We build moulded gliders for hobby flyers and sell the wings ready fitted. Each aileron and flap needs a thin digital position servo that lies inside the closed, dry wing. We need 3,000 a year, in even lots, each one tested before delivery.

On landing, a lowered flap often digs into the grass. A surface jammed for a minute must not burn the servo or strip its drive. Play at the horn lets a flap flutter, so it must stay small. Customers repair at the field: with a small screwdriver they should reach the drive and change it without soldering.

The wing moulds and frames exist. The bay is 10.5 mm deep. The frame takes three M2.5 screws across that depth: two 36 mm apart, and a third 35.2 mm below the line joining them, midway. The output axis lies in the plane of the wing, square to that line, 8.5 mm from the middle toward the lead. Our horns have the 25-tooth, 4.95 mm standard bore and an M2 screw; the pushrod sits at 10 mm radius. The receiver has three 0.64 mm square pins at 2.54 mm pitch, gives 6 to 8.4 V, and sends pulses of 500 to 2,500 µs.

| Need | Target or limit |
|---|---|
| Thickness over everything | fits the 10.5 mm bay |
| Length, without lead | 47 mm at most |
| Height, with output | 50 mm at most |
| Mass, with lead | 32 g at most |
| Torque at 8.4 V | 0.30 N m rated, 0.93 N m stalled |
| Speed at 8.4 V, unloaded | 630°/s |
| Travel | 250° |
| Play at the output, drive held | 1.5° at most |
| Lead outside the case | 190 mm at least |
| Air temperature | -15 to 70 °C |
| Works cost | 45 euros at most |

## Design

The bay decides most of this servo. With 10.5 mm of depth and labels on each broad face, I make the case 10 mm thick, or 10.2 mm over the labels. The frame limits the length: its side screws are 36 mm apart and an M2.5 head is 5 mm wide, so 31 mm is left between the heads. The body becomes 30 mm long.

The loads come from the horn. At 10 mm radius, 0.30 N m is a 30 N pull on the pushrod and 0.93 N m is 93 N. The jammed flap is the worst case, and everything from the motor to the lugs has to carry it.

**Where the motor goes**

I measure x along the case toward the lead and z up the shaft from the case's bottom face. The output stands at x 8.5. I could put the motor under it and fold the gears back. But the position sensor belongs on the output's lower end, with its underside at z 19, and the motor's pinion, which now reaches z 25, would have to stay below it. That adds 6 mm, and 51.4 mm breaks the height limit. So the motor stands upright beside the output axis, at x -8.3. The gears lie above it, and the board takes the free space next to it.

A coreless motor would start faster, but it costs more. I take a brushed iron-core motor with a flat-sided can of 8 x 10 x 19 mm, wound for 27,500 rpm and 7.6 mN m at stall.

**Ratio in a 10 mm case**

The speed asks for 105 rpm at the output. I count on 25,000 of the motor's 27,500 rpm, which makes about 238 to 1, and leave the rest for the drag of the gears. Wheels can't be much over 8.9 mm across the teeth, because 0.45 mm of wall has to remain beside them. The finest hob in the shop is module 0.3, so a wheel gets 28 teeth. Four stages would be shorter. Even with 7-tooth pinions they give only 4 x 4 x 4 x 3 = 192, and a 7-tooth pinion on a 1 mm pin keeps less than 0.3 mm of rim under its teeth. I use five stages: 27/8, three of 28/9, and 21/9 in module 0.4. The product is 237.

With an assumed efficiency of 0.58 for five meshes and four plain bores, the stall torque is 7.6 mN m x 237 x 0.58 = 1.04 N m. That is 12 percent over the need, with nothing else in reserve. At 70 °C copper resists 20 percent more, which leaves 0.87 N m: missed, until the motor gives 8.1 mN m cold.

Four compound gears run on two fixed pins, two on each, at x -3.05 and 2.5. Face widths grow with torque, from 0.8 mm to 3.4 mm. The last mesh carries 0.93 N m / 4.2 mm = 221 N. Brass does for the first mesh, where the motor gives under 7 N. From there on the gears are 16MnCr5, case hardened. The pin at x -3.05 is only 1 mm thick, because the fourth pinion needs the rim: 0.58 mm under its teeth, where a 1.5 mm pin would leave 0.33 mm.

The pinion of each compound gear is hobbed right through. Its teeth are turned down to stubs at one end, which enter a toothed hole in the wheel and are staked there. The pinion can then be hobbed over its full length; in a one-piece gear the hob would run into the wheel beside it. The pins are bought needle rollers, pressed into the deck and slipped into the cover. The pinion bores are reamed before hardening and have 0.02 mm of play.

**The output shaft and its bearings**

The shaft's lower part passes two wheels on the neighbouring pin. Their tips leave 8.5 - 2.5 - 4.38 = 1.62 mm of radius, so the stem is 2.9 mm thick at most and the lower bearing is a 2 x 7 x 2.5. Above the gear sits a full-complement 5 x 8 x 2. A 9 mm ring there would leave only 0.5 mm of wall around a press fit.

The bearings are 11.35 mm apart. With the pushrod level with the shaft's top, 5.2 mm above the upper one, that bearing carries 136 N from the rod and 168 N from the gear. If both point the same way, the sum is 304 N, against a static rating of 300 N. With the rod along the case they add at an angle to 250 N. At rated torque the worst sum is 98 N. The lower bearing carries 110 N at most, against 129 N.

The shaft is metal injection moulded, so one shot forms the gear blank, the flat and all 25 spline teeth. Then it is tapped, hobbed, hardened and ground. The journals get draft in their grinding stock. A shim sets 0.05 mm of end float.

**A case in three pieces**

Moulded plastic would be cheap per piece, but it would have to hold pressed bearings in thin walls and carry the motor's heat away. At 3,000 a year I mill 6061 aluminium and pay for no case moulds. The middle section holds both pins, the lower bearing, the motor and the sensor, so all its gear centres are cut in one clamping. The cover holds the upper bearing and the pins' tops. The cup closes the underside. Bearing seats are 0.012 mm tight. Aluminium grows about 0.005 mm more than an 8 mm steel ring from 20 to 70 °C, so they stay tight at nominal size; the loosest N7 seat, only 0.004 mm under size, doesn't, and needs retaining adhesive.

The cover and cup carry the 1.8 mm lugs. Pushrod torque puts 0.93 N m / 36 mm = 26 N across each side lug. The pull itself acts 7.55 mm above their holes and loads the pair lengthwise with 93 N x 42.7 / 35.15 = 113 N. The lugs end 3 mm beyond the hole centres, which gives 42 mm over all.

**Sensing, current and wires**

A potentiometer on the output's flat costs less than a magnetic encoder and reads the horn itself, so gear play doesn't enter the reading. Its track spans 300° and has no stops. The board is 14 x 16 x 1 mm, with a tab glued into a slot of the middle section. Its program, not in the model yet, is to limit a stall to 0.93 N m for 1 s and 1.2 A for 3 s more. After that it allows 0.7 A, which is 0.7² x 2.8 ohm = 1.4 W, until the motor has cooled.

Three lead wires, two motor wires and three sensor wires are soldered in the open, before the cup goes on. A squeezed rubber grommet grips the 230 mm lead.

**Putting it together and opening it**

The lower bearing and pins are pressed in first, and the motor is glued in from below. Then come the gears, the lowest first, the output shaft, the shim and the cover. A 3.2 mm lip guides the cover before it meets the pins, which enter it by 2.2 and 1.8 mm. The servo is turned over for sensor, board, solder and cup. Four M1.6 x 20 screws clamp all three pieces, with 3.8 mm of thread in the cup. The labels stop short of the seams. For a repair, the screws come out, the cover slides off its shaft, and the gears lift out with every wire still in place.

**Against the brief**

- Thickness: met, 10.2 mm over the labels.
- Length and height: met, 42 of 47 mm and 45.4 of 50 mm.
- Frame: met. The third hole is 35.15 mm below the pair, and 3 mm holes take up the difference.
- Horn and receiver plug: met, 25 teeth on 4.95 mm and 2.54 mm pitch.
- Supply and pulses: to be tested, with the controller's program.
- Mass: met, 28.5 of 32 g.
- Speed: to be tested. A winding for 25,000 rpm would give 633°/s, which leaves almost nothing for the drag of the gears. The motor therefore has a tenth fewer turns, which also adds stall torque but draws a tenth more current for the same torque. 27,500 / 237 x 6 = 696°/s, so the drag may reach 66 / 696 x 7.6 = 0.7 mN m at the motor; it is to be measured on a first gear train.
- Travel: met, 250° on a 300° track.
- Rated torque: to be tested for heat in long use; 0.83² x 2.8 ohm = 1.9 W exceeds a long stall's, so the allowed time must be worked out. The bearings carry under a third of their ratings.
- Stall torque: missed at 70 °C until the motor gives 8.1 mN m cold, to be tested at 20 °C. The motor has 12 percent in hand when cold, and the upper bearing is 1 percent over its static rating in the worst rod direction. That needs a stronger bearing, or the buyer's answer on the rod's direction. I estimate 990 MPa at the worst pinion root, above the 600 MPa it would bear for endless cycles, so stalls use up life; how many it bears must be worked out.
- Jammed surface for a minute: to be tested; it depends on the current limit. At 1.4 W I estimate the winding 62 K warm, but hot copper resists more: in 70 °C air, 0.7 A held for long would bring it to about 170 °C. The motor's maker must allow that, or the limit must be lower.
- Play: to be tested. The last mesh and its pin alone give 0.038 mm at 4.2 mm, or 0.5°. I estimate about 1.1° in all.
- Lead: met, about 215 mm from case to plug.
- Temperature: to be tested, once the board's own warming is worked out.
- Repair without soldering: met for the four compound gears and the output shaft; missed for the motor pinion, which stays on the glued and soldered motor. For that we sell the middle section as a spare from the first delivery on, with motor, sensor, board and lead already wired and a shim of each thickness to set the shaft's end float anew, though it will cost the customer a good part of a new servo. The buyer has yet to agree.
- Cost: not costed; the parts must be priced against 45 euros. The iron-core motor, the potentiometer, the standard pins and bearings, and a case without moulds serve it.
- Even lots, each servo tested: not shown; lot plan and final test are still to be written.

There is no gasket or shaft seal, which I accept only because the wing is closed and dry.

design.py (build123d, millimetres) builds the pieces and their assembly, and ends with product, the parts list, where each made piece names the folder of its shop programs. Its other words: bodies: what moves as one, the first standing still; joins: how the copies of a body hold; joints: a tree, each at 0 in the pose drawn; couples: gears, screws, belts and cables; cables: drawn only; order: each copy with the way it comes from, and how far; show: about six seconds of the product at work; stands: false if it is held, hung or bolted down; mounted: what a wall, door or bench holds; set: formed after fitting; part_of: the larger machine; yearly: how many are made in a year; spec: the ratings, loads, sizes and flows of such a product; drives: what moves each axis; tools: tool points with their payload.

FILE: design.py
"""Thin digital wing servo: aluminium case, five spur stages, potentiometer feedback."""

from math import acos, copysign, cos, pi, radians, sin, tan

from build123d import *


# Case. X runs toward the lead, Y through the thickness, Z along the shaft from the case's bottom face.
CASE_L, CASE_W, CASE_H, CASE_R = 30, 10, 35.7, 1
LOWER_SEAM, UPPER_SEAM = 18.5, 28
EDGE_BREAK = 0.15
LEAD_IN, FLARE_ANGLE = 0.3, 30  # ends and bearing seats are chamfered; pockets and pin seats are flared
FLARE = LEAD_IN * tan(radians(FLARE_ANGLE))
LUG_T, LUG_R, LUG_HOLE = 1.8, 1, 3
LUG_SPAN, LUG_PITCH = 42, 36
LUG_ROOT_R = 0.5  # leaves a flat seat for the 5 mm head of an M2.5 screw, ISO 7045
LUG_Z = (UPPER_SEAM + CASE_H) / 2
FOOT_W, FOOT_L, FOOT_HOLE_Z = 10, 6, -3.3
SHAFT_X, SHAFT_HOLE = 8.5, 5.4

# Case screws
SCREW_X, SCREW_Y = 13.6, 3.6
SCREWS = [(i * SCREW_X, j * SCREW_Y) for i in (1, -1) for j in (1, -1)]
HEAD_D, HEAD_H, HEAD_RIM = 2.8, 1.1, 0.55
CROSS_L, CROSS_W, CROSS_DEPTH = 1.7, 0.4, 0.8
RECESS_R, RECESS_DEPTH = 1.75, 1
SCREW_D, SCREW_PITCH, SCREW_L, SCREW_HOLE = 1.6, 0.35, 20, 1.7
TAP_DRILL, TAP_DEPTH, TAP_DRILL_DEPTH = 1.25, 4.6, 5.6

# Gear train, from the motor on: module, pinion's teeth, wheel's teeth, wheel's face width, thinning of each gear's teeth
STAGES = {
    1: (0.3, 8, 27, 0.8, 0.018),
    2: (0.3, 9, 28, 0.8, 0.015),
    3: (0.3, 9, 28, 1.3, 0.01),
    4: (0.3, 9, 28, 2.2, 0.01),
    5: (0.4, 9, 21, 3.4, 0.009),
}
MODULE, PINION_TEETH, WHEEL_TEETH, FACE, BACKLASH = ({n: row[k] for n, row in STAGES.items()} for k in range(5))
PRESSURE_ANGLE, SHIFT = 20, 0.4  # pinions are shifted out and wheels in
RATIO = {n: WHEEL_TEETH[n] / PINION_TEETH[n] for n in STAGES}  # 237 to 1 in all
CENTRES = {n: MODULE[n] * (PINION_TEETH[n] + WHEEL_TEETH[n]) / 2 for n in STAGES}
TOPPING = 0.1  # in modules, leaves a land on the pinions' teeth
PINION_D = {n: MODULE[n] * (PINION_TEETH[n] + 2 * (1 + SHIFT - TOPPING)) for n in STAGES}
WHEEL_D = {n: MODULE[n] * (WHEEL_TEETH[n] + 2 - 2 * SHIFT) for n in STAGES}
PIN_B_X = SHAFT_X - CENTRES[5]
PIN_A_X = PIN_B_X - CENTRES[4]
MOTOR_X = PIN_A_X - CENTRES[1]
PINION_X = {1: MOTOR_X, 2: PIN_A_X, 3: PIN_B_X, 4: PIN_A_X, 5: PIN_B_X}
WHEEL_X = {1: PIN_A_X, 2: PIN_B_X, 3: PIN_A_X, 4: PIN_B_X, 5: SHAFT_X}

# Compound gears: wheel n slips onto the stub teeth of pinion n + 1, whose soft ends are staked into its countersink.
PINION_L = {1: 2, 2: 2, 3: 2.5, 4: 4, 5: 6}
STUB_D = {2: 2.9, 3: 2.9, 4: 2.9, 5: 3.8}
WHEEL_BORE = {1: 2.3, 2: 2.3, 3: 2.3, 4: 3}
TIP_PLAY, FLANK_PLAY = 0.005, 0.015  # the stubs' tips centre the wheel, and staking swells their flanks tight
STAKE = 0.2
COLLAR_D, COLLAR_L = 2.15, 0.15  # thrust collar under each wheel

# The pinions run greased on needle rollers to DIN 5402-3, grade G2: up to 0.002 under size, and never over length.
PIN_A_D, PIN_B_D = 1, 1.5  # the thin pin leaves the fourth pinion rim enough for the stall torque
PIN_D = {2: PIN_A_D, 3: PIN_B_D, 4: PIN_A_D, 5: PIN_B_D}
PIN_PLAY, PIN_PRESS, PIN_SLIP = 0.02, 0.012, 0.005  # in the pinions, in the deck, in the cover
PIN_A_L, PIN_B_L, PIN_A_Z, PIN_B_Z, PIN_ROOM = 9.8, 13.8, 21.7, 20.8, 0.2
REAM_STOCK, DRILL_POINT = 0.1, 118
DECK_LOW, DECK_HIGH = 23.2, 24.2
END_FLOAT = 0.1
PINION_Z = {1: 23, 2: DECK_LOW, 3: DECK_HIGH, 4: DECK_LOW + PINION_L[2], 5: DECK_HIGH + PINION_L[3]}
CEILING_A = PINION_Z[4] + PINION_L[4] + END_FLOAT
CEILING_B = PINION_Z[5] + PINION_L[5] + END_FLOAT
DECK_PIN_SEATS = [(PIN_A_X, PIN_A_D - PIN_PRESS, DECK_LOW, PIN_A_Z), (PIN_B_X, PIN_B_D - PIN_PRESS, DECK_HIGH, PIN_B_Z)]
COVER_PIN_SEATS = [(PIN_A_X, PIN_A_D + PIN_SLIP, CEILING_A, PIN_A_Z + PIN_A_L + PIN_ROOM),
                   (PIN_B_X, PIN_B_D + PIN_SLIP, CEILING_B, PIN_B_Z + PIN_B_L + PIN_ROOM)]

# Pockets of the case
WHEEL_ROOM, FIRST_WHEEL_ROOM = 4.55, 4.4  # leave 0.45 of wall beside the wheels, and 0.4 beside the long pin
COVER_ROOM, MIDDLE_ROOM, PINION_ROOM = 4.2, 3.9, 3.2
COVER_BAY_X, COVER_BAY_Z, BAY_R = -4.8, 34.2, 1.6
PILOT_H, LIP_H, LIP_PLAY = 3.2, 0.8, 0.03  # the tall lip and the spline guide the cover before it meets the pins
SPIGOT_X, SPIGOT_L, SPIGOT_W, SPIGOT_R, SPIGOT_H, REBATE_DEPTH = 0.4, 5.6, 9, 1.1, 1.2, 1.3
CUP_FLOOR, CUP_ROOM, CUP_END_R, CUP_CORNER_R = 0.8, 4.25, 5.15, 2.1
GLUE_GAP = 0.12  # all round motor and potentiometer: the one is centred by its boss alone, the other by the shaft

# Output shaft. Spline to the 25T / 4.95 horn standard: root 4.5, teeth of 60 degrees.
SPLINE_D, SPLINE_ROOT, SPLINE_TEETH, TOOTH_ANGLE = 4.95, 4.5, 25, 60
GROOVE_ANGLE = TOOTH_ANGLE + 360 / SPLINE_TEETH
SHAFT_TOP, SPLINE_CHAMFER = 39.4, 0.3
HORN_SCREW, HORN_SINK = 2, 2.6
HORN_DRILL, HORN_TAP_DEPTH, HORN_DRILL_DEPTH = 1.6, 4.2, 5.2
HORN_R = 10  # the arm at which the torque is rated
UPPER_BEARING, LOWER_BEARING = (5, 8, 2), (2, 7, 2.5)  # bore, outside, width
RING_WALL = {UPPER_BEARING: 0.4, LOWER_BEARING: 0.7}
UPPER_BEARING_Z, LOWER_BEARING_Z = 33.2, 21.6  # both sunk clear of the gears beside them
RING_RELIEF_D, RING_RELIEF, LEDGE_HOLE, CAGE_GAP = 7, 0.1, 5.4, 0.05
GEAR_Z, SHOULDER_D, STEM_D, SHAFT_END = 29.25, 5.8, 2.9, 19
DRAFT = 0.5
FLAT_L, FLAT_ACROSS, FLAT_PRESS = 2.4, 1.5, 0.01  # the flat is a push fit in the potentiometer's D hole, so that it has no lost motion
SHIM_D, SHIM_T, SHIM_PLAY = 6, 0.1, 0.05
SHAFT_FLOAT = 0.05  # set with a shim of 0.05, 0.1 or 0.15
JOURNAL_PLAY, SEAT_PRESS = 0.004, 0.012  # the bearings slide on the shaft, and are tight in N7 seats, also at 100 C
RUN_OUT_L, RUN_OUT = 0.6, 0.1  # a groove at the foot of each seat, into which the reamer runs out
LOWER_JOURNAL, UPPER_JOURNAL = LOWER_BEARING[0] - JOURNAL_PLAY, UPPER_BEARING[0] - JOURNAL_PLAY
LOWER_SEAT, UPPER_SEAT = LOWER_BEARING[1] - SEAT_PRESS, UPPER_BEARING[1] - SEAT_PRESS
STEM_Z = LOWER_BEARING_Z + LOWER_BEARING[2]
SHIM_Z = UPPER_BEARING_Z - SHAFT_FLOAT - SHIM_T
FLAT_X = FLAT_ACROSS - LOWER_BEARING[0] / 2
JOURNAL_TOP = UPPER_BEARING_Z + UPPER_BEARING[2]
SPLINE_Z = JOURNAL_TOP + LEAD_IN

# Motor, with a flat-sided can
MOTOR_D, MOTOR_W, MOTOR_L, MOTOR_EDGE_R, MOTOR_Z = 10, 8, 19, 1.5, 21.2
BOSS_D, BOSS_H, BOSS_PLAY = 4, 1.2, 0.02  # the rear boss ends 0.2 over the cup's floor, so the motor can't drop out of mesh
MOTOR_SHAFT_D, MOTOR_SHAFT_L, MOTOR_PRESS = 1, 3.9, 0.015
ARMATURE_D, ARMATURE_L, AIR_GAP, END_CAP = 6, 13, 0.25, 2
TAG_Y, TAG_W, TAG_T, TAG_L = 2.7, 1.2, 0.2, 0.8

# Potentiometer
POT_D, POT_BACK, POT_H, POT_Z, POT_R = 8.4, 4.4, 2.1, 19, 1
POT_ROTOR_D, POT_PLAY, WIPER_D, WIPER_T = 4.2, 0.04, 7, 1
POT_TAG_X, POT_TAG_PITCH, POT_TAG_W, POT_TAG_L = -3.9, 1.5, 0.8, 1.6
POT_TOP = POT_Z + POT_H

# Board. Its tab stands in a slot of the middle section, so that the cup comes off and leaves all wires in place.
BOARD_W, BOARD_H, BOARD_T, BOARD_R, BOARD_X, BOARD_Z = 14, 16, 1, 0.5, 3.8, 9.2
TAB_W, FILM_T = 5, 0.1
SLOT_L, SLOT_W, SLOT_Y, SLOT_TOP = 6, 1.1, 2.8, 21
BOARD_FACE_Y, BOARD_BACK_Y = SLOT_Y - BOARD_T / 2, SLOT_Y + BOARD_T / 2
LEAD_PADS = {"brown": (0.2, 7), "red": (0.2, 5.5), "orange": (0.2, 4)}
POT_PADS = {"high": (-5.6, 6.4), "wiper": (-4.1, 6.4), "low": (-2.6, 6.4)}
MOTOR_PADS = {"a": (-5.9, -5.65), "b": (6, -5)}

# Grommet and lead
WIRE_D = 1.1
MOTOR_WIRE_D, POT_WIRE_D = 0.7, 0.6
GROMMET_Z, GROMMET_OUT, GROMMET_R = 16.5, 3.2, 0.6
NOSE_H, NOSE_W, NOSE_EDGE = 4.9, 2.8, 0.3
FLANGE_H, FLANGE_W, FLANGE_T = 6.3, 4.2, 1.2
GROMMET_IN, SQUEEZE = 2.8, 0.15  # the notch squeezes each wall by 18 percent, and so grips the lead
NOTCH_H, NOTCH_W = NOSE_H - 2 * SQUEEZE, NOSE_W - 2 * SQUEEZE

# Plug to the JR servo standard: 2.54 pitch, for 0.64 square pins
PLUG_L, PLUG_W, PLUG_T, PLUG_PITCH, PLUG_PIN = 14, 7.9, 2.6, 2.54, 0.64
PLUG_HEEL_L, PLUG_HEEL, PLUG_KEY, PLUG_MOUTH, PLUG_NOSE = 4.5, 0.2, 0.5, 1, 0.8
LATCH_X, LATCH_L, LATCH_GAP, LATCH_SLIT = 11.5, 3, 1.3, 0.7
CAVITY, CONTACT, CONTACT_L, CONTACT_WALL = 1.7, 1.5, 11, 0.2

LABEL_X, LABEL_W, LABEL_T, LABEL_R = -7.1, 9.2, 0.1, 0.5
RED_LABEL_H, BLACK_LABEL_H, LABEL_GAP = 9.4, 16, 0.05

LEAN = 29.2
POSE = Pos(0, 0, CASE_L / 2 * sin(radians(LEAN))) * Rot(0, -LEAN, 0)
PLUG_POSE = Location((67.3, -36.6, 5.7), (30.5, 50.5, -118))
LEAD_LOOP = [(29.9, -2.4, 16.7), (39.6, -8.8, 16.3), (46.4, -18.4, 14.7), (49.2, -29.3, 11.8), (48.3, -40.1, 7.1), (42.2, -48.1, 1.1),
             (32.5, -50.1, -4.6), (22.9, -45.4, -9.4), (16.5, -35.8, -12.2), (14.2, -24.4, -13.2), (16.1, -12.6, -13.5), (22.7, -3, -14.2),
             (32.9, 2, -16.4), (44, 1.2, -19.9), (53.1, -4.8, -24), (58.5, -14.5, -28.2), (60, -25.5, -32.1)]

BASE = (Align.CENTER, Align.CENTER, Align.MIN)
HANG = (Align.CENTER, Align.CENTER, Align.MAX)


def level(z):
    return Plane.XY.offset(z)


def polar(r, angle):
    return r * cos(angle), r * sin(angle)


def teeth(module, count, shift, outside, thinning):
    """Involute teeth on a blank of that outside diameter; one tooth points along X."""
    alpha, pitch = radians(PRESSURE_ANGLE), module * count / 2
    base, root, tip = pitch * cos(alpha), pitch - module * (1.25 - shift), outside / 2
    thickness = module * (pi / 2 + 2 * shift * tan(alpha)) - thinning
    start = max(base, root)
    flank = []
    for r in (start, start + (tip - start) * 0.4, tip):
        roll = acos(base / r)
        flank.append((r, thickness / (2 * pitch) + tan(alpha) - alpha - tan(roll) + roll))
    foot, step = flank[0][1], 2 * pi / count
    with BuildSketch(mode=Mode.PRIVATE) as outline:
        with BuildLine():
            for middle in (k * step for k in range(count)):
                for side in (-1, 1):
                    ThreePointArc(*[polar(r, middle + side * half) for r, half in flank])
                    if start > root:
                        Line(polar(root, middle + side * foot), polar(start, middle + side * foot))
                ThreePointArc(*[polar(tip, middle + side * flank[2][1]) for side in (-1, 0, 1)])
                Line(polar(root, middle + foot), polar(root, middle + step - foot))
        make_face()
    return outline.sketch


def pinion_teeth(stage):
    return teeth(MODULE[stage], PINION_TEETH[stage], SHIFT, PINION_D[stage], BACKLASH[stage])


def wheel_teeth(stage, over=0):
    return teeth(MODULE[stage], WHEEL_TEETH[stage], -SHIFT, WHEEL_D[stage] + over, BACKLASH[stage])


def wheel_hole(stage):
    """The toothed hole that takes the stubs of the next pinion."""
    n = stage + 1
    with BuildSketch(mode=Mode.PRIVATE) as hole:
        add(teeth(MODULE[n], PINION_TEETH[n], SHIFT, STUB_D[n] + TIP_PLAY, BACKLASH[n] - 2 * FLANK_PLAY))
        Circle(WHEEL_BORE[stage] / 2)
    return hole.sketch


def room(x0, x1, half_width, wheels=(), wheel_room=WHEEL_ROOM):
    """A round-ended pocket between two axes, widened round the wheels that turn in it."""
    with BuildSketch(mode=Mode.PRIVATE) as pocket:
        with Locations(((x0 + x1) / 2, 0)):
            SlotCenterToCenter(abs(x1 - x0), 2 * half_width)
        for x in wheels:
            with Locations((x, 0)):
                Circle(wheel_room)
    return pocket.sketch


def flatted(x0, x1, end_r, half_width, corner_r):
    """Two round ends about x0 and x1, cut flat on both sides."""
    with BuildSketch(mode=Mode.PRIVATE) as shape:
        with Locations(((x0 + x1) / 2, 0)):
            if x1 > x0:
                SlotCenterToCenter(x1 - x0, 2 * end_r)
            else:
                Circle(end_r)
            Rectangle(2 * CASE_L, 2 * half_width, mode=Mode.INTERSECT)
        fillet([v for v in shape.vertices() if abs(v.Y) > half_width / 2], corner_r)
    return shape.sketch


def motor_outline(gap):
    return flatted(0, 0, MOTOR_D / 2 + gap, MOTOR_W / 2 + gap, MOTOR_EDGE_R + gap)


def pot_outline(gap):
    """Round toward the lead, square at the terminals, so that it can't turn in its pocket."""
    with BuildSketch(mode=Mode.PRIVATE) as shape:
        Circle(POT_D / 2 + gap)
        Rectangle(POT_BACK + gap, POT_D + 2 * gap, align=(Align.MAX, Align.CENTER))
        fillet(shape.vertices().group_by(Axis.X)[0], POT_R + gap)
    return shape.sketch


def cover_outline():
    with BuildSketch(mode=Mode.PRIVATE) as outline:
        RectangleRounded(CASE_L, CASE_W, CASE_R)
        Rectangle(LUG_SPAN, LUG_T)
        fillet([v for v in outline.vertices() if abs(v.Y) < LUG_T and abs(v.X) < LUG_PITCH / 2], LUG_ROOT_R)
    return outline.sketch


def screw_recesses():
    with BuildSketch(mode=Mode.PRIVATE) as recesses:
        with GridLocations(2 * (SCREW_X + RECESS_R), 2 * (SCREW_Y + RECESS_R), 2, 2):
            RectangleRounded(4 * RECESS_R, 4 * RECESS_R, RECESS_R)
    return recesses.sketch


def cover_pockets():
    """Outline and ceiling of the gear room, of the room of the last stage, and of the bay over the motor."""
    with BuildSketch(mode=Mode.PRIVATE) as bay:
        add(room(MOTOR_X, PIN_A_X, COVER_ROOM, (MOTOR_X,)))
        with Locations((COVER_BAY_X, 0)):
            Rectangle(CASE_L, CASE_W, align=(Align.MIN, Align.CENTER), mode=Mode.SUBTRACT)
        fillet(bay.vertices().group_by(Axis.X)[-1], BAY_R)
    return [(room(MOTOR_X, SHAFT_X, COVER_ROOM, (MOTOR_X, PIN_A_X, PIN_B_X, SHAFT_X)), CEILING_A),
            (room(PIN_B_X, SHAFT_X, PINION_ROOM, (SHAFT_X,)), CEILING_B), (bay.sketch, COVER_BAY_Z)]


def round_at(x, d):
    with BuildSketch(mode=Mode.PRIVATE) as shape:
        with Locations((x, 0)):
            Circle(d / 2)
    return shape.sketch


def lips():
    """Outline and height of the two half rounds that enter the ends of the cover's gear room."""
    with BuildSketch(mode=Mode.PRIVATE) as shape:
        add(room(MOTOR_X, SHAFT_X, WHEEL_ROOM - LIP_PLAY))
        with Locations(((MOTOR_X + SHAFT_X) / 2, 0)):
            Rectangle(SHAFT_X - MOTOR_X, CASE_W, mode=Mode.SUBTRACT)
    return list(zip(shape.faces().sort_by(Axis.X), (PILOT_H, LIP_H)))


def deck_pockets():
    return [(room(MOTOR_X, SHAFT_X, MIDDLE_ROOM, (PIN_A_X, PIN_B_X)), DECK_HIGH),
            (room(MOTOR_X, PIN_A_X, MIDDLE_ROOM, (PIN_A_X,), FIRST_WHEEL_ROOM), DECK_LOW)]


def spigot(inset):
    with BuildSketch(mode=Mode.PRIVATE) as shape:
        with Locations((SPIGOT_X, 0)):
            RectangleRounded(SPIGOT_L - 2 * inset, SPIGOT_W - 2 * inset, SPIGOT_R)
    return shape.sketch


def under_pockets():
    """Outline, mouth and roof of the pockets for the motor and the potentiometer, and of the slot for the board's tab."""
    with BuildSketch(mode=Mode.PRIVATE) as slot:
        with Locations((SPIGOT_X, SLOT_Y)):
            SlotOverall(SLOT_L, SLOT_W)
    return [(Pos(MOTOR_X, 0) * motor_outline(GLUE_GAP), LOWER_SEAM, MOTOR_Z), (Pos(SHAFT_X, 0) * pot_outline(GLUE_GAP), LOWER_SEAM, POT_TOP),
            (slot.sketch, LOWER_SEAM - SPIGOT_H, SLOT_TOP)]


def cup_pockets():
    """Outline and floor of the room for motor and board, of the spigot's rebate, and of the grommet's notch."""
    with BuildSketch(mode=Mode.PRIVATE) as notch:
        with Locations((CASE_L / 2, 0)):
            RectangleRounded(2 * GROMMET_IN, NOTCH_W, GROMMET_R)
    return [(flatted(MOTOR_X, -MOTOR_X, CUP_END_R, CUP_ROOM, CUP_CORNER_R), CUP_FLOOR), (spigot(0), LOWER_SEAM - REBATE_DEPTH),
            (notch.sketch, GROMMET_Z - NOTCH_H / 2)]


def flare(outline, mouth, way):
    """The lead-in of a pocket that runs from its mouth along Z times way."""
    with BuildPart(mode=Mode.PRIVATE) as funnel:
        with BuildSketch(level(mouth)):
            add(outline)
            offset(amount=FLARE)
        extrude(amount=2 * LEAD_IN, dir=(0, 0, way), taper=FLARE_ANGLE)
    return funnel.part


def turned(profile, x=0):
    """A body about an upright axis at x, from (radius, z) that begin and end on the axis."""
    with BuildPart(mode=Mode.PRIVATE) as body:
        with BuildSketch(Plane.XZ):
            Polygon(*profile, align=None)
        revolve(axis=Axis.Z)
    return Pos(x, 0) * body.part


def bearing_seat(d, mouth, floor):
    way, r = copysign(1, floor - mouth), d / 2
    groove = floor - way * RUN_OUT_L
    return turned([(0, mouth), (r + LEAD_IN, mouth), (r, mouth + way * LEAD_IN), (r, groove), (r + RUN_OUT, groove), (r + RUN_OUT, floor), (0, floor)], SHAFT_X)


def pilot(d):
    """Diameter of the drill before a small reamer, and the length of its point."""
    drill = round(d - REAM_STOCK, 1)
    return drill, drill / 2 / tan(radians(DRILL_POINT / 2))


def pin_seat(x, d, mouth, floor):
    way, (drill, point) = copysign(1, floor - mouth), pilot(d)
    return turned([(0, mouth), (d / 2 + FLARE, mouth), (d / 2, mouth + way * LEAD_IN), (d / 2, floor), (drill / 2, floor), (0, floor + way * point)], x)


def make_top_cover():
    with BuildPart() as cover:
        with BuildSketch(level(UPPER_SEAM)):
            add(cover_outline())
        extrude(amount=CASE_H - UPPER_SEAM)
        fillet([e for e in cover.edges().filter_by(Axis.Y) if abs(e.center().X) > LUG_PITCH / 2], LUG_R)
        with BuildSketch(Plane.XZ):
            with Locations((LUG_PITCH / 2, LUG_Z), (-LUG_PITCH / 2, LUG_Z)):
                Circle(LUG_HOLE / 2)
        extrude(amount=LUG_T, both=True, mode=Mode.SUBTRACT)
        with BuildSketch(level(CASE_H)):
            add(screw_recesses())
        extrude(amount=-RECESS_DEPTH, mode=Mode.SUBTRACT)
        chamfer([e for e in cover.edges().filter_by(Axis.X).group_by(Axis.Z)[-1] if abs(e.center().Y) > SCREW_Y], EDGE_BREAK)
        for outline, ceiling in cover_pockets():
            with BuildSketch(level(UPPER_SEAM)):
                add(outline)
            extrude(amount=ceiling - UPPER_SEAM, mode=Mode.SUBTRACT)
        for x in (MOTOR_X, SHAFT_X):
            add(flare(round_at(x, 2 * WHEEL_ROOM), UPPER_SEAM, 1), mode=Mode.SUBTRACT)
        add(bearing_seat(UPPER_SEAT, CEILING_B, JOURNAL_TOP), mode=Mode.SUBTRACT)
        with Locations((SHAFT_X, 0, JOURNAL_TOP)):
            Cylinder(RING_RELIEF_D / 2, RING_RELIEF, align=BASE, mode=Mode.SUBTRACT)
            Hole(SHAFT_HOLE / 2)
        for seat in COVER_PIN_SEATS:
            add(pin_seat(*seat), mode=Mode.SUBTRACT)
        with Locations(*SCREWS):
            Cylinder(SCREW_HOLE / 2, CASE_H, align=BASE, mode=Mode.SUBTRACT)
    return cover.part


def make_middle_section():
    with BuildPart() as middle:
        with BuildSketch(level(LOWER_SEAM)):
            RectangleRounded(CASE_L, CASE_W, CASE_R)
        extrude(amount=UPPER_SEAM - LOWER_SEAM)
        for outline, height in lips():
            with BuildSketch(level(UPPER_SEAM)):
                add(outline)
            extrude(amount=height)
            chamfer(middle.edges(Select.LAST).group_by(Axis.Z)[-1], LEAD_IN)
        with BuildSketch(level(LOWER_SEAM)):
            add(spigot(LIP_PLAY))
        extrude(amount=-SPIGOT_H)
        chamfer(middle.edges().group_by(Axis.Z)[0], LEAD_IN)
        for outline, floor in deck_pockets():
            with BuildSketch(level(floor)):
                add(outline)
            extrude(amount=CASE_H - floor, mode=Mode.SUBTRACT)
        for outline, mouth, roof in under_pockets():
            with BuildSketch(level(roof)):
                add(outline)
            extrude(amount=-roof, mode=Mode.SUBTRACT)
            add(flare(outline, mouth, 1), mode=Mode.SUBTRACT)
        add(bearing_seat(LOWER_SEAT, DECK_HIGH, LOWER_BEARING_Z), mode=Mode.SUBTRACT)
        for seat in DECK_PIN_SEATS:
            add(pin_seat(*seat), mode=Mode.SUBTRACT)
        for places, d in (([(SHAFT_X, 0)], LEDGE_HOLE), ([(MOTOR_X, 0)], BOSS_D + BOSS_PLAY), (SCREWS, SCREW_HOLE)):
            with Locations(*places):
                Cylinder(d / 2, CASE_H, align=BASE, mode=Mode.SUBTRACT)
        add(flare(round_at(MOTOR_X, BOSS_D + BOSS_PLAY), MOTOR_Z, 1), mode=Mode.SUBTRACT)
        with Locations((CASE_L / 2, 0, GROMMET_Z)):
            Box(2 * GROMMET_IN, NOTCH_W, NOTCH_H, mode=Mode.SUBTRACT)
    return middle.part


def make_bottom_cup():
    with BuildPart() as cup:
        with BuildSketch():
            RectangleRounded(CASE_L, CASE_W, CASE_R)
        extrude(amount=LOWER_SEAM)
        chamfer(cup.edges().group_by(Axis.Z)[0], EDGE_BREAK)
        with BuildSketch(Plane.XZ) as foot:
            Rectangle(FOOT_W, FOOT_L, align=(Align.CENTER, Align.MAX))
            fillet(foot.vertices().group_by(Axis.Y)[0], LUG_R)
            with Locations((0, FOOT_HOLE_Z)):
                Circle(LUG_HOLE / 2, mode=Mode.SUBTRACT)
        extrude(amount=LUG_T / 2, both=True)
        for outline, floor in cup_pockets():
            with BuildSketch(level(LOWER_SEAM)):
                add(outline)
            extrude(amount=floor - LOWER_SEAM, mode=Mode.SUBTRACT)
            add(flare(outline, LOWER_SEAM, -1), mode=Mode.SUBTRACT)
        with Locations(*[(x, y, LOWER_SEAM) for x, y in SCREWS]):
            Hole(SCREW_D / 2, TAP_DEPTH)
            Hole(TAP_DRILL / 2, TAP_DRILL_DEPTH)
    return cup.part


def shaft_profile(stock):
    """The output shaft's outline as (radius, z); the journals have draft while grinding stock lies on them."""
    lower, upper, spline = LOWER_JOURNAL / 2 + stock, UPPER_JOURNAL / 2 + stock, SPLINE_D / 2
    gear, gear_top, slope = WHEEL_D[5] / 2, GEAR_Z + FACE[5], tan(radians(DRAFT))
    lean = slope if stock else 0
    return [(0, SHAFT_END), (lower - LEAD_IN, SHAFT_END), (lower, SHAFT_END + LEAD_IN), (lower + lean * (STEM_Z - SHAFT_END), STEM_Z),
            (STEM_D / 2 - slope * (GEAR_Z - STEM_Z), STEM_Z), (STEM_D / 2, GEAR_Z), (gear, GEAR_Z), (gear, gear_top),
            (SHOULDER_D / 2, gear_top), (SHOULDER_D / 2, SHIM_Z), (upper + lean * (JOURNAL_TOP - SHIM_Z), SHIM_Z), (upper, JOURNAL_TOP),
            (spline, SPLINE_Z), (spline, SHAFT_TOP - SPLINE_CHAMFER), (spline - SPLINE_CHAMFER, SHAFT_TOP), (0, SHAFT_TOP)]


def shaft_body(stock=0):
    """Journals, gear blank, spline and flat."""
    with BuildPart(mode=Mode.PRIVATE) as shaft:
        add(turned(shaft_profile(stock)))
        with BuildSketch(level(SPLINE_Z)):
            depth = SPLINE_D - SPLINE_ROOT
            half = depth * tan(radians(GROOVE_ANGLE / 2))
            with PolarLocations(SPLINE_ROOT / 2, SPLINE_TEETH):
                Polygon((0, 0), (depth, -half), (depth, half), align=None)
        extrude(amount=SHAFT_TOP - SPLINE_Z, mode=Mode.SUBTRACT)
        with BuildSketch(Plane.XZ):
            with Locations((FLAT_X + FLAT_PRESS + stock, SHAFT_END)):
                Polygon((-LEAD_IN, 0), (STEM_D, 0), (STEM_D, FLAT_L), (0, FLAT_L), (0, LEAD_IN), align=None)
        extrude(amount=STEM_D, both=True, mode=Mode.SUBTRACT)
    return shaft.part


def make_output_shaft():
    with BuildPart() as shaft:
        add(shaft_body())
        with BuildSketch(level(GEAR_Z)):
            Circle(WHEEL_D[5])
            add(wheel_teeth(5, BACKLASH[5]), mode=Mode.SUBTRACT)
        extrude(amount=FACE[5], mode=Mode.SUBTRACT)
        with Locations((0, 0, SHAFT_TOP)):
            CounterSinkHole(HORN_SCREW / 2, HORN_SINK / 2, HORN_TAP_DEPTH, counter_sink_angle=90)
            Hole(HORN_DRILL / 2, HORN_DRILL_DEPTH)
    return shaft.part


def make_motor_pinion():
    with BuildPart() as pinion:
        extrude(pinion_teeth(1), amount=PINION_L[1], dir=(0, 0, 1))
        Hole((MOTOR_SHAFT_D - MOTOR_PRESS) / 2)
    return pinion.part


def pinion_profile(stage, staked):
    """(radius, z) from the collar to the teeth. Until they are staked, the stubs end in a lead-in."""
    collar, seat, shoulder = COLLAR_D / 2, STUB_D[stage] / 2, COLLAR_L + FACE[stage - 1]
    end = [(collar, COLLAR_L), (seat + STAKE, COLLAR_L), (seat, COLLAR_L + STAKE)] if staked else [(seat, LEAD_IN)]
    return [(collar, 0), *end, (seat, shoulder), (PINION_D[stage] / 2, shoulder)]


def stub_pinion(stage, staked=True):
    with BuildPart() as pinion:
        extrude(pinion_teeth(stage), amount=PINION_L[stage], dir=(0, 0, 1))
        *stubs, (tip, shoulder) = pinion_profile(stage, staked)
        add(turned([(0, 0), *stubs, (2 * tip, shoulder), (2 * tip, PINION_L[stage]), (0, PINION_L[stage])]), mode=Mode.INTERSECT)
        Hole((PIN_D[stage] + PIN_PLAY) / 2)
    return pinion.part


def toothed_wheel(stage):
    with BuildPart() as wheel:
        with BuildSketch():
            add(wheel_teeth(stage))
            add(wheel_hole(stage), mode=Mode.SUBTRACT)
        extrude(amount=FACE[stage])
        sink = STUB_D[stage + 1] / 2 + STAKE
        Cone(sink, 0, sink, align=BASE, mode=Mode.SUBTRACT)
    return wheel.part


def make_second_pinion():
    return stub_pinion(2)


def make_third_pinion():
    return stub_pinion(3)


def make_fourth_pinion():
    return stub_pinion(4)


def make_fifth_pinion():
    return stub_pinion(5)


def make_first_wheel():
    return toothed_wheel(1)


def make_second_wheel():
    return toothed_wheel(2)


def make_third_wheel():
    return toothed_wheel(3)


def make_fourth_wheel():
    return toothed_wheel(4)


def make_grommet():
    """Its origin lies on the case's end face, with the lead along X."""
    with BuildPart() as grommet:
        with BuildSketch(Plane.YZ):
            RectangleRounded(NOSE_W, NOSE_H, GROMMET_R)
        extrude(amount=GROMMET_OUT)
        fillet(grommet.edges().group_by(Axis.X)[-1], NOSE_EDGE)
        with BuildSketch(Plane.YZ):
            RectangleRounded(FLANGE_W, FLANGE_H, GROMMET_R)
        extrude(amount=FLANGE_T)
        fillet(grommet.faces().filter_by(Axis.X).sort_by_distance((FLANGE_T, FLANGE_W / 2, 0))[0].outer_wire().edges(), NOSE_EDGE)
        with BuildSketch(Plane.YZ):  # the neck's round corners lead it into the notch
            RectangleRounded(NOSE_W, NOSE_H, GROMMET_R)
        extrude(amount=-GROMMET_IN)
        with BuildSketch(level(-NOSE_H / 2)):  # ears behind the cup's round end wall
            Rectangle(GROMMET_IN, FLANGE_W, align=(Align.MAX, Align.CENTER))
            with Locations((-MOTOR_X - CASE_L / 2, 0)):
                Circle(CUP_END_R, mode=Mode.INTERSECT)
        extrude(amount=LOWER_SEAM - GROMMET_Z + NOSE_H / 2)
        with BuildSketch(Plane.YZ):
            SlotOverall(3 * WIRE_D, WIRE_D, rotation=90)
        extrude(amount=GROMMET_OUT, both=True, mode=Mode.SUBTRACT)
    return grommet.part


def sheet_piece(width, height, corner_r, thickness):
    with BuildPart() as piece:
        with BuildSketch():
            RectangleRounded(width, height, corner_r)
        extrude(amount=thickness)
    return piece.part


def make_board():
    with BuildPart() as board:
        with BuildSketch() as outline:
            Rectangle(BOARD_W, BOARD_H)
            with Locations((SPIGOT_X - BOARD_X, 0)):
                Rectangle(TAB_W, SLOT_TOP - BOARD_Z, align=(Align.CENTER, Align.MIN))
            fillet(outline.vertices(), BOARD_R)
        extrude(amount=BOARD_T)
    return board.part


def make_insulating_film():
    return sheet_piece(BOARD_W, BOARD_H, BOARD_R, FILM_T)


def make_red_label():
    return sheet_piece(LABEL_W, RED_LABEL_H, LABEL_R, LABEL_T)


def make_black_label():
    return sheet_piece(LABEL_W, BLACK_LABEL_H, LABEL_R, LABEL_T)


def make_case_screw():
    with BuildPart() as screw:
        with BuildSketch(Plane.XZ):
            with BuildLine():
                Polyline((0, HEAD_H), (0, -SCREW_L), (SCREW_D / 2 - EDGE_BREAK, -SCREW_L), (SCREW_D / 2, EDGE_BREAK - SCREW_L),
                         (SCREW_D / 2, 0), (HEAD_D / 2, 0), (HEAD_D / 2, HEAD_RIM))
                TangentArc((0, HEAD_H), (HEAD_D / 2, HEAD_RIM), tangent=(1, 0))
            make_face()
        revolve(axis=Axis.Z)
        for plane in (Plane.XZ, Plane.YZ):
            with BuildSketch(plane):
                with Locations((0, HEAD_H)):
                    Trapezoid(CROSS_L + CROSS_W, CROSS_DEPTH, 45, rotation=180, align=(Align.CENTER, Align.MIN))
            extrude(amount=CROSS_W / 2, both=True, mode=Mode.SUBTRACT)
    return screw.part


def make_pin(d, length):
    with BuildPart() as pin:
        Cylinder(d / 2, length, align=BASE)
        fillet(pin.edges().filter_by(GeomType.CIRCLE), EDGE_BREAK)
    return pin.part


def ring(bore, outside, width):
    with BuildPart() as part:
        Cylinder(outside / 2, width, align=BASE)
        Hole(bore / 2)
    return part.part


def make_inner_ring(bearing):
    return ring(bearing[0], bearing[0] + 2 * RING_WALL[bearing], bearing[2])


def make_outer_ring(bearing):
    """With the room of the balls, which lies a little behind the ring's faces."""
    bore, outside, width = bearing
    with BuildPart() as outer:
        add(ring(outside - 2 * RING_WALL[bearing], outside, width))
        with Locations((0, 0, EDGE_BREAK)):
            add(ring(bore + 2 * (RING_WALL[bearing] + CAGE_GAP), outside - RING_WALL[bearing], width - 2 * EDGE_BREAK))
    return outer.part


def make_shim():
    return ring(UPPER_BEARING[0] + SHIM_PLAY, SHIM_D, SHIM_T)


def make_motor_can():
    """The front face lies at z = 0."""
    with BuildPart() as can:
        extrude(motor_outline(0), amount=MOTOR_L, dir=(0, 0, -1))
        Cylinder(BOSS_D / 2, BOSS_H, align=BASE)
        chamfer(can.edges().group_by(Axis.Z)[-1], EDGE_BREAK)
        with Locations((0, 0, -MOTOR_L)):
            Cylinder(BOSS_D / 2, BOSS_H, align=HANG)
            with GridLocations(0, 2 * TAG_Y, 1, 2):
                Box(TAG_T, TAG_W, TAG_L, align=HANG)
        with Locations((0, 0, -MOTOR_L / 2)):
            Cylinder(ARMATURE_D / 2 + AIR_GAP, MOTOR_L - 2 * END_CAP, mode=Mode.SUBTRACT)
        Hole((MOTOR_SHAFT_D + BOSS_PLAY) / 2, 2 * MOTOR_L)
        Cylinder((MOTOR_SHAFT_D + BOSS_PLAY) / 2, BOSS_H, align=BASE, mode=Mode.SUBTRACT)
    return can.part


def make_motor_rotor():
    with BuildPart() as rotor:
        with Locations((0, 0, -MOTOR_L)):
            Cylinder(MOTOR_SHAFT_D / 2, MOTOR_L + MOTOR_SHAFT_L, align=BASE)
        with Locations((0, 0, -MOTOR_L / 2)):
            Cylinder(ARMATURE_D / 2, ARMATURE_L)
            Cylinder(MOTOR_SHAFT_D, MOTOR_L - 2 * END_CAP - END_FLOAT)
    return rotor.part


def make_pot_body():
    with BuildPart() as body:
        extrude(pot_outline(0), amount=POT_H, dir=(0, 0, 1))
        Hole(POT_ROTOR_D / 2 + POT_PLAY)
        with Locations((0, 0, POT_H / 2)):
            Cylinder(WIPER_D / 2 + POT_PLAY, WIPER_T + 2 * POT_PLAY, mode=Mode.SUBTRACT)
        with Locations((POT_TAG_X, 0)):
            with GridLocations(0, POT_TAG_PITCH, 1, 3):
                Box(TAG_T, POT_TAG_W, POT_TAG_L, align=HANG)
    return body.part


def make_pot_rotor():
    with BuildPart() as rotor:
        with BuildSketch():
            Circle(POT_ROTOR_D / 2)
            Circle(LOWER_BEARING[0] / 2, mode=Mode.SUBTRACT)
            with Locations((FLAT_X, 0)):
                Rectangle(LOWER_BEARING[0] / 2, LOWER_BEARING[0], align=(Align.MIN, Align.CENTER))
        extrude(amount=POT_H)
        add(flare(round_at(0, LOWER_BEARING[0]), POT_H, -1), mode=Mode.SUBTRACT)
        with Locations((0, 0, (POT_H - WIPER_T) / 2)):
            add(ring(LOWER_BEARING[0] + 1, WIPER_D, WIPER_T))
    return rotor.part


def make_plug_housing():
    """The wires enter at x = 0, the mouth looks along X, and the latches lie on top."""
    start = (Align.MIN, Align.CENTER, Align.CENTER)
    with BuildPart() as plug:
        Box(PLUG_L, PLUG_W, PLUG_T, align=start)
        chamfer(plug.edges().filter_by(Axis.X).group_by(Axis.Z)[0], PLUG_KEY)
        with Locations((0, 0, -PLUG_HEEL / 2)):
            Box(PLUG_HEEL_L, PLUG_W, PLUG_T + PLUG_HEEL, align=start)
        with GridLocations(0, PLUG_PITCH, 1, 3):
            Box(PLUG_L - PLUG_NOSE, CAVITY, CAVITY, align=start, mode=Mode.SUBTRACT)
        with BuildSketch(Plane.YZ.offset(PLUG_L)):
            with GridLocations(PLUG_PITCH, 0, 3, 1):
                Rectangle(PLUG_MOUTH, PLUG_MOUTH)
        extrude(amount=-PLUG_NOSE, mode=Mode.SUBTRACT)
        with BuildSketch(Plane.YZ.offset(PLUG_L)):
            with GridLocations(PLUG_PITCH, 0, 3, 1):
                Rectangle(CAVITY, CAVITY)
        extrude(amount=-PLUG_NOSE / 2, taper=45, mode=Mode.SUBTRACT)
        with BuildSketch(level(PLUG_T / 2)):
            with Locations((LATCH_X, 0)):
                Rectangle(LATCH_GAP, PLUG_W, align=(Align.MAX, Align.CENTER))
                with GridLocations(0, PLUG_PITCH, 1, 4):
                    Rectangle(LATCH_GAP + LATCH_L, LATCH_SLIT, align=(Align.MAX, Align.CENTER))
        extrude(amount=(CAVITY - PLUG_T) / 2 - CONTACT_WALL, mode=Mode.SUBTRACT)
    return plug.part


def make_plug_contact():
    with BuildPart() as contact:
        with BuildSketch(Plane.YZ):
            Rectangle(CONTACT, CONTACT)
            Rectangle(PLUG_PIN, PLUG_PIN, mode=Mode.SUBTRACT)
        extrude(amount=-CONTACT_L)
    return contact.part


def clocking():
    """How far each pinion, with the wheel on it, is turned so that its teeth mesh."""
    angles = {6: 0}
    for n in sorted(STAGES, reverse=True):
        toward = 0 if PINION_X[n] > WHEEL_X[n] else 180
        angles[n] = (toward + 180 + (180 - WHEEL_TEETH[n] * (angles[n + 1] - toward)) / PINION_TEETH[n]) % 360
    return angles


def place(x, y, z, turn=0):
    return POSE * Location((x, y, z), (0, 0, turn))


def upright(x, y, z, facing=-1):
    """For what lies on a broad face: its top looks along Y times facing."""
    return POSE * Location((x, y, z), (-90 * facing, 0, 0))


def at(x, y, z, frame=POSE):
    return [round(v, 4) for v in (frame * Pos(x, y, z)).position]


def way(x, y, z, frame=POSE):
    return [round(v, 6) for v in ((frame * Pos(x, y, z)).position - frame.position).normalized()]


def via(point, heading, frame=POSE):
    return ["case", at(*point, frame), way(*heading, frame)]


def on_pad(pad, wire_d):
    return BOARD_X + pad[0], BOARD_FACE_Y - wire_d / 2, BOARD_Z + pad[1]


def lead_wire(colour, row):
    """From its pad through the grommet and round the loop to its contact; row 1 lies nearest the spline."""
    z, nose = GROMMET_Z + row * WIRE_D, CASE_L / 2 + GROMMET_OUT
    loop = [Vector(nose, 0, GROMMET_Z), *map(Vector, LEAD_LOOP), (POSE.inverse() * PLUG_POSE).position]
    through = [via(on_pad(LEAD_PADS[colour], WIRE_D), (1, 0, 0)), via((CASE_L / 2 - GROMMET_IN, 0, z), (1, 0, 0)), via((nose, 0, z), (1, 0, 0))]
    for before, here, after in zip(loop, loop[1:], loop[2:]):
        ahead, behind = after - here, here - before
        heading = ahead / ahead.length ** 2 + behind / behind.length ** 2
        across = heading.cross(Vector(0, 0, 1)).cross(heading).normalized()
        through.append(via(here + across * row * WIRE_D, heading))
    for x in (0, PLUG_L - PLUG_NOSE - CONTACT_L):
        through.append(via((x, -row * PLUG_PITCH, 0), (1, 0, 0), PLUG_POSE))
    return through


def pot_wire(name, row):
    tag = (SHAFT_X + POT_TAG_X - TAG_T / 2, row * POT_TAG_PITCH, POT_Z - POT_TAG_L + POT_WIRE_D / 2)
    return [via(tag, (-1, 0, -1)), via(on_pad(POT_PADS[name], POT_WIRE_D), (-1, 0, -1))]


def motor_wire(name, side, run, landing):
    z = MOTOR_Z - MOTOR_L - TAG_L + MOTOR_WIRE_D / 2
    under = [via((MOTOR_X + x, side * y, z), (1, 0, 0)) for x, y in ((TAG_T / 2, TAG_Y), (run, TAG_Y / 2))]
    return [*under, via(on_pad(MOTOR_PADS[name], MOTOR_WIRE_D), landing)]

if __name__ == "__main__":
    turn = clocking()
    screw, contact, red, black = make_case_screw(), make_plug_contact(), make_red_label(), make_black_label()
    red_z, black_z = LOWER_SEAM + LABEL_GAP + RED_LABEL_H / 2, LOWER_SEAM - LABEL_GAP - BLACK_LABEL_H / 2
    assembly = Compound(children=[
        POSE * make_middle_section(),  # Middle section-1
        POSE * make_top_cover(),  # Top cover-1
        POSE * make_bottom_cup(),  # Bottom cup-1
        *[place(x, y, CASE_H - RECESS_DEPTH, 20) * screw for x, y in SCREWS],  # Case screw
        place(SHAFT_X, 0, 0) * make_output_shaft(),  # Output shaft-1
        place(SHAFT_X, 0, SHIM_Z) * make_shim(),  # Shim-1
        place(SHAFT_X, 0, UPPER_BEARING_Z) * make_inner_ring(UPPER_BEARING),  # Upper bearing inner ring-1
        place(SHAFT_X, 0, UPPER_BEARING_Z) * make_outer_ring(UPPER_BEARING),  # Upper bearing outer ring-1
        place(SHAFT_X, 0, LOWER_BEARING_Z) * make_inner_ring(LOWER_BEARING),  # Lower bearing inner ring-1
        place(SHAFT_X, 0, LOWER_BEARING_Z) * make_outer_ring(LOWER_BEARING),  # Lower bearing outer ring-1
        place(PIN_A_X, 0, PIN_A_Z) * make_pin(PIN_A_D, PIN_A_L),  # Short gear pin-1
        place(PIN_B_X, 0, PIN_B_Z) * make_pin(PIN_B_D, PIN_B_L),  # Long gear pin-1
        place(MOTOR_X, 0, MOTOR_Z) * make_motor_can(),  # Motor stator-1
        place(MOTOR_X, 0, MOTOR_Z) * make_motor_rotor(),  # Motor rotor-1
        place(MOTOR_X, 0, PINION_Z[1], turn[1]) * make_motor_pinion(),  # Motor pinion-1
        place(WHEEL_X[1], 0, PINION_Z[2] + COLLAR_L, turn[2]) * make_first_wheel(),  # First wheel-1
        place(PINION_X[2], 0, PINION_Z[2], turn[2]) * make_second_pinion(),  # Second pinion-1
        place(WHEEL_X[2], 0, PINION_Z[3] + COLLAR_L, turn[3]) * make_second_wheel(),  # Second wheel-1
        place(PINION_X[3], 0, PINION_Z[3], turn[3]) * make_third_pinion(),  # Third pinion-1
        place(WHEEL_X[3], 0, PINION_Z[4] + COLLAR_L, turn[4]) * make_third_wheel(),  # Third wheel-1
        place(PINION_X[4], 0, PINION_Z[4], turn[4]) * make_fourth_pinion(),  # Fourth pinion-1
        place(WHEEL_X[4], 0, PINION_Z[5] + COLLAR_L, turn[5]) * make_fourth_wheel(),  # Fourth wheel-1
        place(PINION_X[5], 0, PINION_Z[5], turn[5]) * make_fifth_pinion(),  # Fifth pinion-1
        place(SHAFT_X, 0, POT_Z) * make_pot_body(),  # Potentiometer body-1
        place(SHAFT_X, 0, POT_Z) * make_pot_rotor(),  # Potentiometer rotor-1
        upright(BOARD_X, BOARD_BACK_Y + FILM_T, BOARD_Z) * make_insulating_film(),  # Insulating film-1
        upright(BOARD_X, BOARD_BACK_Y, BOARD_Z) * make_board(),  # Control board-1
        place(CASE_L / 2, 0, GROMMET_Z) * make_grommet(),  # Grommet-1
        *[upright(LABEL_X, side * CASE_W / 2, red_z, side) * red for side in (-1, 1)],  # Red label
        *[upright(LABEL_X, side * CASE_W / 2, black_z, side) * black for side in (-1, 1)],  # Black label
        PLUG_POSE * make_plug_housing(),  # Plug housing-1
        *[PLUG_POSE * Pos(PLUG_L - PLUG_NOSE, row * PLUG_PITCH, 0) * contact for row in (-1, 0, 1)],  # Plug contact
    ])

UP, DOWN = way(0, 0, 1), way(0, 0, -1)
PINION = {1: "Motor pinion-1", 2: "Second pinion-1", 3: "Third pinion-1", 4: "Fourth pinion-1", 5: "Fifth pinion-1"}
WHEEL = {1: "First wheel-1", 2: "Second wheel-1", 3: "Third wheel-1", 4: "Fourth wheel-1", 5: "Output shaft-1"}
GEARS = (1, 2, 3, 4)
SPINDLE = {0: "motor", 5: "output"} | {n: f"gear {n}" for n in GEARS}
# From the second stage on, the gears are case hardened to 58 HRC. The last two meshes are the worst: their flanks bear 1400 MPa at rated torque
# and 2450 at stall (they yield at 3200); their pinions' roots, with notch and thin rim, 320 and 990 (they last at 600 and bend at 2100).
# Teeth and pins leave the output about 1 degree of play. The potentiometer reads the output itself, so this adds nothing to the dead band.
ALUMINIUM, BRASS, CASE_STEEL = "aluminium 6061-T6", "brass C360", "case-hardening steel 16MnCr5"
MOTOR = "iron-core DC motor M30, 8 x 10 x 19, 8.4 V, wound for 27500 rpm, 2.8 ohm, 7.6 mN m at stall"
POT = "potentiometer 5 kohm linear, 8.4 mm, rotor with D hole 2 x 1.5, 300 degrees of track, no stops"
PLUG = "JR servo plug, 3-way socket, 2.54 mm pitch, 3 A"
# At stall the upper bearing carries 250 N with the pushrod along the case, 300 N at worst, and the lower one 110 N; at rated torque a third.
UPPER = "full-complement ball bearing MR85 5x8x2, 20 balls of 1 mm, static rating 300 N"
LOWER = "ball bearing MR72 2x7x2.5, static rating 129 N"

product = {
    "name": "Thin wing servo",
    "yearly": 3000,
    "pieces": {
        "Top cover": {"folder": "top_cover", "material": ALUMINIUM, "finish": "aluminium"},
        "Middle section": {"folder": "middle_section", "material": ALUMINIUM, "finish": "#d2aa14 anodised aluminium"},
        "Bottom cup": {"folder": "bottom_cup", "material": ALUMINIUM, "finish": "aluminium",
                       "threads": [{"male": False, "d": SCREW_D, "pitch": SCREW_PITCH, "from": [x, y, LOWER_SEAM], "to": [x, y, LOWER_SEAM - TAP_DEPTH]} for x, y in SCREWS]},
        "Output shaft": {"folder": "output_shaft", "material": CASE_STEEL, "finish": "steel"},
        "Motor pinion": {"folder": "motor_pinion", "material": BRASS, "finish": "brass"},
        "First wheel": {"folder": "first_wheel", "material": BRASS, "finish": "brass"},
        "Second wheel": {"folder": "second_wheel", "material": CASE_STEEL, "finish": "steel"},
        "Third wheel": {"folder": "third_wheel", "material": CASE_STEEL, "finish": "steel"},
        "Fourth wheel": {"folder": "fourth_wheel", "material": CASE_STEEL, "finish": "steel"},
        "Second pinion": {"folder": "second_pinion", "material": CASE_STEEL, "finish": "steel", "set": True},
        "Third pinion": {"folder": "third_pinion", "material": CASE_STEEL, "finish": "steel", "set": True},
        "Fourth pinion": {"folder": "fourth_pinion", "material": CASE_STEEL, "finish": "steel", "set": True},
        "Fifth pinion": {"folder": "fifth_pinion", "material": CASE_STEEL, "finish": "steel", "set": True},
        "Grommet": {"folder": "grommet", "material": "rubber NBR", "finish": "black rubber"},
        "Control board": {"folder": "control_board", "material": "FR4", "finish": "green plastic"},
        "Insulating film": {"folder": "insulating_film", "material": "PET", "finish": "#d98a1f plastic"},
        "Red label": {"folder": "red_label", "material": "PET", "finish": "#9c1218 plastic"},
        "Black label": {"folder": "black_label", "material": "PET", "finish": "black plastic"},
        "Case screw": {"bought": "cross-recess pan head screw M1.6x20, head 2.8, nickel plated, with locking patch", "material": "steel", "finish": "chrome",
                       "threads": [{"male": True, "d": SCREW_D, "pitch": SCREW_PITCH, "from": [0, 0, 0], "to": [0, 0, -SCREW_L]}]},
        "Short gear pin": {"bought": "needle roller DIN 5402-3 1x9.8 G2", "material": "bearing steel 100Cr6", "finish": "steel"},
        "Long gear pin": {"bought": "needle roller DIN 5402-3 1.5x13.8 G2", "material": "bearing steel 100Cr6", "finish": "steel"},
        "Shim": {"bought": "brass shim washer 5 x 6 x 0.1", "material": "brass C260", "finish": "brass"},
        "Upper bearing inner ring": {"bought": UPPER, "material": "bearing steel 100Cr6", "finish": "steel", "grams": 0.09},
        "Upper bearing outer ring": {"bought": UPPER, "material": "bearing steel 100Cr6", "finish": "steel", "grams": 0.22},
        "Lower bearing inner ring": {"bought": LOWER, "material": "bearing steel 100Cr6", "finish": "steel", "grams": 0.11},
        "Lower bearing outer ring": {"bought": LOWER, "material": "bearing steel 100Cr6", "finish": "steel", "grams": 0.34},
        "Motor stator": {"bought": MOTOR, "material": "steel", "finish": "zinc steel", "grams": 3.7},
        "Motor rotor": {"bought": MOTOR, "material": "steel", "finish": "copper", "grams": 1.8},
        "Potentiometer body": {"bought": POT, "material": "PBT-GF30", "finish": "#1f5f8b plastic", "grams": 0.3},
        "Potentiometer rotor": {"bought": POT, "material": "PBT-GF30", "finish": "white plastic", "grams": 0.05},
        "Plug housing": {"bought": PLUG, "material": "PA6", "finish": "#26272c plastic", "grams": 0.2},
        "Plug contact": {"bought": PLUG, "material": "phosphor bronze", "finish": "brass", "grams": 0.06},
    },
    "bodies": {
        "case": ["Middle section-1"],
        "output": ["Output shaft-1", "Shim-1", "Upper bearing inner ring-1", "Lower bearing inner ring-1", "Potentiometer rotor-1"],
        **{SPINDLE[n]: [WHEEL[n], PINION[n + 1]] for n in GEARS},
        "motor": ["Motor rotor-1", PINION[1]],
    },
    "joins": [
        ["Lower bearing outer ring-1", "Middle section-1", "press"],
        ["Upper bearing outer ring-1", "Top cover-1", "press"],
        [PINION[1], "Motor rotor-1", "press"],
        *[[f"{length} gear pin-1", "Middle section-1", "press"] for length in ("Short", "Long")],
        *[[PINION[n + 1], WHEEL[n], "stake"] for n in GEARS],
        ["Motor stator-1", "Middle section-1", "glue"],  # heat-conducting epoxy, on the can's face and in its pocket
        ["Potentiometer body-1", "Middle section-1", "glue"],
        ["Control board-1", "Middle section-1", "glue"],  # silicone, which keeps the tab in its slot
        ["Insulating film-1", "Control board-1", "glue"],
        *[[f"Red label-{k}", "Middle section-1", "glue"] for k in (1, 2)],
        *[[f"Black label-{k}", "Bottom cup-1", "glue"] for k in (1, 2)],
    ],
    "joints": [
        {"name": "output", "type": "hinge", "on": "case", "moves": "output", "at": at(SHAFT_X, 0, UPPER_BEARING_Z), "axis": UP, "range": [-125, 125]},
        *[{"name": SPINDLE[n - 1], "type": "hinge", "on": "case", "moves": SPINDLE[n - 1], "at": at(PINION_X[n], 0, PINION_Z[n]), "axis": UP} for n in (5, 4, 3, 2, 1)],
    ],
    # The motor drives the output; the couples are stated from the output back
    "couples": [{"follows": SPINDLE[n - 1], "drive": SPINDLE[n], "ratio": -RATIO[n], "between": [PINION[n], WHEEL[n]]} for n in (5, 4, 3, 2, 1)],
    # 27500 rpm / 237 = 116 rpm, less the drag of the gears; 7.6 mN m x 237 x 0.58 for five meshes and four bores at a friction of 0.17 = 1.04 N m
    "drives": [{"joint": "output", "by": ["Motor stator-1", "Motor rotor-1"], "rated": 0.3, "peak": 0.93, "speed": 630, "brake": False}],
    "tools": [{"on": "Output shaft-1", "at": at(SHAFT_X, -HORN_R, SHAFT_TOP), "payload_kg": 3.1}],  # the rated pull of a pushrod on the user's horn
    # Rail VIN: 6 to 8.4 V from the receiver by the red and brown wires; 0.17 A free, 0.83 A rated, 2.7 A peak.
    # Rail +3V3: from the board's regulator U2, 10 mA, for the controller U1 and the potentiometer.
    # Motor: H-bridge of the MOSFETs Q1 to Q4 (12 A each), by the two motor wires. Its current returns through the shunt R6, which U1 reads.
    # Overload: U1 limits the current to what gives 0.93 N m, as set at the final test. A stall gets that for 1 s, 1.2 A for 3 s more, and then
    # 0.7 A (1.4 W, winding 62 K warm) until the motor has cooled. Over 3.3 A, or over 85 C at its own sensor, U1 shuts the bridge off.
    # U1 pauses 20 us on reversing. Its program is not listed here
    # Potentiometer: +3V3, ground, and its wiper to an analogue input of U1, by three fine wires.
    # Command: pulses of 500 to 2500 us by the orange wire, through R1 to U1. There is no brake, fan or stop button.
    "cables": [
        {"d": WIRE_D, "finish": "#46282a plastic", "through": lead_wire("brown", 1)},
        {"d": WIRE_D, "finish": "#c0181c plastic", "through": lead_wire("red", 0)},
        {"d": WIRE_D, "finish": "#ee8a1c plastic", "through": lead_wire("orange", -1)},
        {"d": MOTOR_WIRE_D, "finish": "red plastic", "through": motor_wire("a", 1, 4.8, (0, 1, 2))},
        {"d": MOTOR_WIRE_D, "finish": "black plastic", "through": motor_wire("b", -1, 13, (0, 1, 0))},
        {"d": POT_WIRE_D, "finish": "black plastic", "through": pot_wire("low", 1)},
        {"d": POT_WIRE_D, "finish": "white plastic", "through": pot_wire("wiper", 0)},
        {"d": POT_WIRE_D, "finish": "red plastic", "through": pot_wire("high", -1)},
    ],
    "order": [
        {"put": ["Middle section-1"]},
        {"put": ["Lower bearing outer ring-1", "Lower bearing inner ring-1"], "from": UP, "travel": 12},
        {"put": ["Short gear pin-1", "Long gear pin-1"], "from": UP, "travel": 16},
        {"group": "motor unit", "steps": [{"put": ["Motor stator-1", "Motor rotor-1"]}, {"put": [PINION[1]], "from": UP, "travel": 6}]},
        {"put": ["@motor unit"], "from": DOWN, "travel": 12},
        # Each gear is staked on a mandrel that keeps its bore to size. Pin, bore and teeth get lithium grease with MoS2 as it goes in.
        *[step for n in GEARS for step in (
            {"group": f"compound gear {n}", "steps": [{"put": [WHEEL[n]]}, {"put": [PINION[n + 1]], "from": UP, "travel": 5}]},
            {"put": [f"@compound gear {n}"], "from": UP, "travel": 15})],
        {"put": ["Output shaft-1"], "from": UP, "travel": 20},
        {"put": ["Shim-1"], "from": UP, "travel": 10},
        {"group": "cover unit", "steps": [{"put": ["Top cover-1"]}, {"put": ["Upper bearing outer ring-1", "Upper bearing inner ring-1"], "from": DOWN, "travel": 10}]},
        {"put": ["@cover unit"], "from": UP, "travel": 15},
        # The servo now lies on its cover, with the shaft's flat in view. The potentiometer is pushed on by its rotor, and glued where it finds itself.
        {"put": ["Potentiometer body-1", "Potentiometer rotor-1"], "from": DOWN, "travel": 8},
        {"group": "board unit", "steps": [{"put": ["Control board-1"]}, {"put": ["Insulating film-1"], "from": way(0, 1, 0), "travel": 5}]},
        {"put": ["@board unit"], "from": DOWN, "travel": 8},
        # The lead comes with its plug crimped on and is threaded through the grommet. All eight wires are soldered now, in the open
        {"put": ["Grommet-1"], "from": DOWN, "travel": 8},
        {"put": ["Plug housing-1", "Plug contact-1", "Plug contact-2", "Plug contact-3"], "from": [0, 0, 1], "travel": 10},
        {"put": ["Bottom cup-1"], "from": DOWN, "travel": 22},
        {"put": [f"Case screw-{k}" for k in (1, 2, 3, 4)], "from": UP, "travel": 24},
        *[{"put": [f"{colour} label-{k}"], "from": way(0, side, 0), "travel": 5} for k, side in ((1, -1), (2, 1)) for colour in ("Red", "Black")],
    ],
    "show": [
        {"move": {"output": 125}, "seconds": 1.2},
        {"move": {"output": -125}, "seconds": 2},
        {"move": {"output": 45}, "seconds": 1.3},
        {"move": {"output": -45}, "seconds": 0.9},
        {"move": {"output": 0}, "seconds": 0.6},
    ],
    "stands": False,
    "mounted": ["Top cover-1", "Bottom cup-1"],
    "part_of": "model aircraft wing",
    # The grams include the lead; the watts and the load are those of a stall's first second.
    "spec": {"grams": 28.5, "volts": 8.4, "watts": 20, "loads": [{"joint": "output", "newton_metres": 0.93}]},
}
